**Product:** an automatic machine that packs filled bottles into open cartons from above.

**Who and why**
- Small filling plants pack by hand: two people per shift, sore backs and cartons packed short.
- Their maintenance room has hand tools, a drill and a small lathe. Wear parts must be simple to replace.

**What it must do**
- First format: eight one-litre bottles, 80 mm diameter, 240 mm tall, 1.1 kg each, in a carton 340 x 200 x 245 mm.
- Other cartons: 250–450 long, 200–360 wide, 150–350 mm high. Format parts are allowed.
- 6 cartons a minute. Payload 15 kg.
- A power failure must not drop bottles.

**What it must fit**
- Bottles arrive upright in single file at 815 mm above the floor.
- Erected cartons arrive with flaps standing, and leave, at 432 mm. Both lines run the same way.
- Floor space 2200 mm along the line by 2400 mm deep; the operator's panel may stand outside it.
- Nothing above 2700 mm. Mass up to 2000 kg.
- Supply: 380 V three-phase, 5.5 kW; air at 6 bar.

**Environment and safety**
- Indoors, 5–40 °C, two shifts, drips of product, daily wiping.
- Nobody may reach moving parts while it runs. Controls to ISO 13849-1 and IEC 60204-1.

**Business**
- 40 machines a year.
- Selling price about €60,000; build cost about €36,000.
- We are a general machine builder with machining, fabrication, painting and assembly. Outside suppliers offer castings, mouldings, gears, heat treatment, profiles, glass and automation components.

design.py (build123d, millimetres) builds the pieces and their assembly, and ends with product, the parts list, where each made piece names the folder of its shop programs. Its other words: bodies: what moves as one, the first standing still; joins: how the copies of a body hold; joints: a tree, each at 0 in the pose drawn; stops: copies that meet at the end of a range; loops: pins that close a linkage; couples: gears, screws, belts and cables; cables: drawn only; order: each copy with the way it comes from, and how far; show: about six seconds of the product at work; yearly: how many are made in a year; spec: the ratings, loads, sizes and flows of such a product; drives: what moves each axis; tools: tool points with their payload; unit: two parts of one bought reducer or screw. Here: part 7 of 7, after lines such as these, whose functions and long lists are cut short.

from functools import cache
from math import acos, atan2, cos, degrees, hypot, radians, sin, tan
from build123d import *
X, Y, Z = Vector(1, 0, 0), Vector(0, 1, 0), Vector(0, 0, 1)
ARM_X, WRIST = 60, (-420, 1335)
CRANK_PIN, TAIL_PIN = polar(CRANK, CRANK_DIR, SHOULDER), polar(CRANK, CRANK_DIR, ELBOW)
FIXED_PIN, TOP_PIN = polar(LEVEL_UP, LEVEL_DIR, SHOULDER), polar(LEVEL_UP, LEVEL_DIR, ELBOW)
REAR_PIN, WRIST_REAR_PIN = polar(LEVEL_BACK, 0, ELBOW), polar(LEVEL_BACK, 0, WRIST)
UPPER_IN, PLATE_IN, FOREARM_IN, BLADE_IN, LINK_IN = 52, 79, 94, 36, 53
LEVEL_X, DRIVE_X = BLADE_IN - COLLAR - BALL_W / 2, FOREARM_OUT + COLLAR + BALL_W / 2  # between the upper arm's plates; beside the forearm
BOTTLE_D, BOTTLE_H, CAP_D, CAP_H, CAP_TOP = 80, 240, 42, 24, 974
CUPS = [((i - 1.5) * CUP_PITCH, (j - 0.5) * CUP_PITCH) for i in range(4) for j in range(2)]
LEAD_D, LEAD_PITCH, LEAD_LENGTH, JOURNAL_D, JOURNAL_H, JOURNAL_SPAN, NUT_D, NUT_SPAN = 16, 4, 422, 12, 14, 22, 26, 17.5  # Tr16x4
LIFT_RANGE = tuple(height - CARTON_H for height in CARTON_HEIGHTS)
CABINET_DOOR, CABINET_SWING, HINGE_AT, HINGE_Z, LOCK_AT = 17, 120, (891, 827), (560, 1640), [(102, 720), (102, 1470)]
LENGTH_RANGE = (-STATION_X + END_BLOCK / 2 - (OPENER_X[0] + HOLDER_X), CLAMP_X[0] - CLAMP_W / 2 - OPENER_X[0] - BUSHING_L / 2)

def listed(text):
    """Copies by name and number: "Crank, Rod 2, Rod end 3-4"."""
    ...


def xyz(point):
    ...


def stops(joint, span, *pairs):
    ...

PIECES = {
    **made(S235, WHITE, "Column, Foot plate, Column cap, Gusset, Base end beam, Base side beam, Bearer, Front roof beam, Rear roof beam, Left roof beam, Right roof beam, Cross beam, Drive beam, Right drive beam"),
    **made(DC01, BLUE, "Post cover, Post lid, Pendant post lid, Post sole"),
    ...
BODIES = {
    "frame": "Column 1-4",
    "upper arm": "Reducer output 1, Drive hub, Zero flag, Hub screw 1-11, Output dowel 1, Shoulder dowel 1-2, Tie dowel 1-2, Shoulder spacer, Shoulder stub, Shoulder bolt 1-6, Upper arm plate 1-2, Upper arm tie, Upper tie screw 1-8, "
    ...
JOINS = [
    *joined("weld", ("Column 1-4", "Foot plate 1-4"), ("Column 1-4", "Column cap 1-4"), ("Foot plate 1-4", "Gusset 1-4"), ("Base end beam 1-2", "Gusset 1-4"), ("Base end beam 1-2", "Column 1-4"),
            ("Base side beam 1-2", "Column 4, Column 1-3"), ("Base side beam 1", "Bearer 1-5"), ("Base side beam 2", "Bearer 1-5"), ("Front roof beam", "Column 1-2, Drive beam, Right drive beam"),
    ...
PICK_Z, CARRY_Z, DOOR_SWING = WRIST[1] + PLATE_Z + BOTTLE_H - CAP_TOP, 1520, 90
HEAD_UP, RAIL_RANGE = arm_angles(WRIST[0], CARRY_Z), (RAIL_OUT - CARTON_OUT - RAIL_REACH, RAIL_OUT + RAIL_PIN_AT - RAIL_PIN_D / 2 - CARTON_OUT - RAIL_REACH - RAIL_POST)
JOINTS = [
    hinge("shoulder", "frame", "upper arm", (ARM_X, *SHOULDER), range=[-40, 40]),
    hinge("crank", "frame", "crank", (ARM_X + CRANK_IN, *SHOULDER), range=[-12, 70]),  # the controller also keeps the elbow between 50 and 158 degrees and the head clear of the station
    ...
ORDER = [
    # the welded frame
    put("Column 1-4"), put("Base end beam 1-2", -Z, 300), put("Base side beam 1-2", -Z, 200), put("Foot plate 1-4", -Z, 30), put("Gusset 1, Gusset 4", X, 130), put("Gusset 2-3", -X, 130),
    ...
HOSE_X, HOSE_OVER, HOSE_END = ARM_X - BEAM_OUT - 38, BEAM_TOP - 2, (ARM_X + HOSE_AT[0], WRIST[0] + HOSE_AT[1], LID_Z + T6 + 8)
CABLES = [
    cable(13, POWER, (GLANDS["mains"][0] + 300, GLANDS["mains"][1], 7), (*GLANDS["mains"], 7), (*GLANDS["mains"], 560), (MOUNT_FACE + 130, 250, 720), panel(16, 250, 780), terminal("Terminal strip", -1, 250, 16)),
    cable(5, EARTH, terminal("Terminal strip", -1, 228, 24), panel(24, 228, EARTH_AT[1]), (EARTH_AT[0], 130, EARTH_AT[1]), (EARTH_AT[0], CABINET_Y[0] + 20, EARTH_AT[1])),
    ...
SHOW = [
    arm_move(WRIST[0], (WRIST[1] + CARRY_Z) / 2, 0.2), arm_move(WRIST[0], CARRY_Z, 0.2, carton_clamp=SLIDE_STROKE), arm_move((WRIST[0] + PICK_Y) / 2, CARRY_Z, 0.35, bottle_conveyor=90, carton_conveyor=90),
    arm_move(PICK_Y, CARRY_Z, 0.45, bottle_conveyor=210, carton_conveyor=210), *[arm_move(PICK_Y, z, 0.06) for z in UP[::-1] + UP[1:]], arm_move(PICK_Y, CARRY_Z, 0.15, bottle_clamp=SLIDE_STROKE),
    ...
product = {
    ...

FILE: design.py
    "pieces": PIECES,
    "bodies": {name: listed(names) for name, names in BODIES.items()},
    "joins": JOINS,
    "joints": JOINTS,
    "stops": [*stops("station height", LIFT_RANGE, "End block 1, Stop collar 1", "End block 1, Stop collar 2"),
              *stops("station length", LENGTH_RANGE, "Nut holder, End block 1", "Linear bushing 1, Clamp block 1"),
              *stops("front rail", RAIL_RANGE, "Rail backing 1, Rail bracket 2", "Rail pin 2, Rail bracket 2"), *stops("rear rail", RAIL_RANGE, "Rail backing 2, Rail bracket 6", "Rail pin 6, Rail bracket 6"),
              *stops("front door", (0, DOOR_SWING), "Door glass 1, Door stop 1", "Door patch 1, Door pivot 1"),
              *stops("rear door", (0, DOOR_SWING), "Door glass 2, Door stop 2", "Door patch 3, Door pivot 3"),
              *stops("cabinet door", (0, CABINET_SWING), "Cabinet door, Cabinet shell", "Cabinet door, Hinge pin half 1")],
    "loops": [{"between": ["drive rod", "forearm"], "at": xyz((ARM_X + DRIVE_X, *TAIL_PIN)), "axis": xyz(X)},
              {"between": ["levelling rod", "elbow plate"], "at": xyz((ARM_X + LEVEL_X, *TOP_PIN)), "axis": xyz(X)},
              {"between": ["lower link", "head"], "at": xyz((ARM_X + LINK_IN, *WRIST_REAR_PIN)), "axis": xyz(X)}],
    "couples": [{"follows": "left rotor", "drive": "shoulder", "ratio": 100, "between": listed("Reducer input 1, Reducer output 1"), "unit": True},
                {"follows": "right rotor", "drive": "crank", "ratio": 100, "between": listed("Reducer input 2, Reducer output 2"), "unit": True},
                {"follows": "station height", "drive": "height wheel", "ratio": -LEAD_PITCH / 360, "between": listed("Lead nut 1, Lead screw 1"), "unit": True},
                {"follows": "station length", "drive": "length wheel", "ratio": -LEAD_PITCH / 360, "between": listed("Lead nut 2, Lead screw 2"), "unit": True},
                {"follows": "front idler", "drive": "carton conveyor", "between": listed("Idler 1, Sprocket 1"), "belt": "Carton chain-1"},
                {"follows": "rear idler", "drive": "carton conveyor", "between": listed("Idler 2, Sprocket 2"), "belt": "Carton chain-2"},
                {"follows": "bottle idler", "drive": "bottle conveyor", "between": listed("Idler 3, Sprocket 3"), "belt": "Bottle chain-1"}],
    "drives": [*[{"joint": joint, "by": listed(f"Servo stator {k}, Servo rotor {k}"), "rated": 520, "peak": 900, "speed": 90, "brake": True} for k, joint in ((1, "shoulder"), (2, "crank"))],
               *[{"joint": joint, "by": listed(f"Gearmotor {k}, Gearmotor output {k}"), "rated": 50, "peak": 85, "speed": 276} for k, joint in ((1, "carton conveyor"), (2, "bottle conveyor"))],
               *[{"joint": joint, "by": listed(f"Opener case {k}, Opener hub {k}"), "rated": 2.7, "peak": 2.7, "speed": 180} for k, joint in ((1, "left opener"), (2, "right opener"))],
               {"joint": "pusher", "by": listed("Pusher cylinder, Pusher rods"), "rated": 480, "peak": 480, "speed": 300},
               {"joint": "carton stop", "by": listed("Stop cylinder, Stop rod"), "rated": 480, "peak": 480, "speed": 200},
               *[{"joint": joint, "by": listed(f"Slide cylinder {k}, Slide rods {k}"), "rated": 120, "peak": 120, "speed": 200} for k, joint in enumerate(("gate", "bottle clamp", "carton clamp"), 1)]],
    "tools": [{"on": "Manifold-1", "at": [ARM_X, WRIST[0], CAP_TOP], "payload_kg": 15}],
    "order": ORDER,
    "cables": CABLES,
    "show": SHOW,
    "spec": {"grams": 1800000, "size": [None, 2100, None], "volts": 380, "watts": 5500,
             "flows": [{"of": "air", "bar": 0.7, "in": [ARM_X + CUPS[0][0], WRIST[0] + CUPS[0][1], CAP_TOP + 10], "out": xyz(HOSE_END), "bore": 5}]},
}
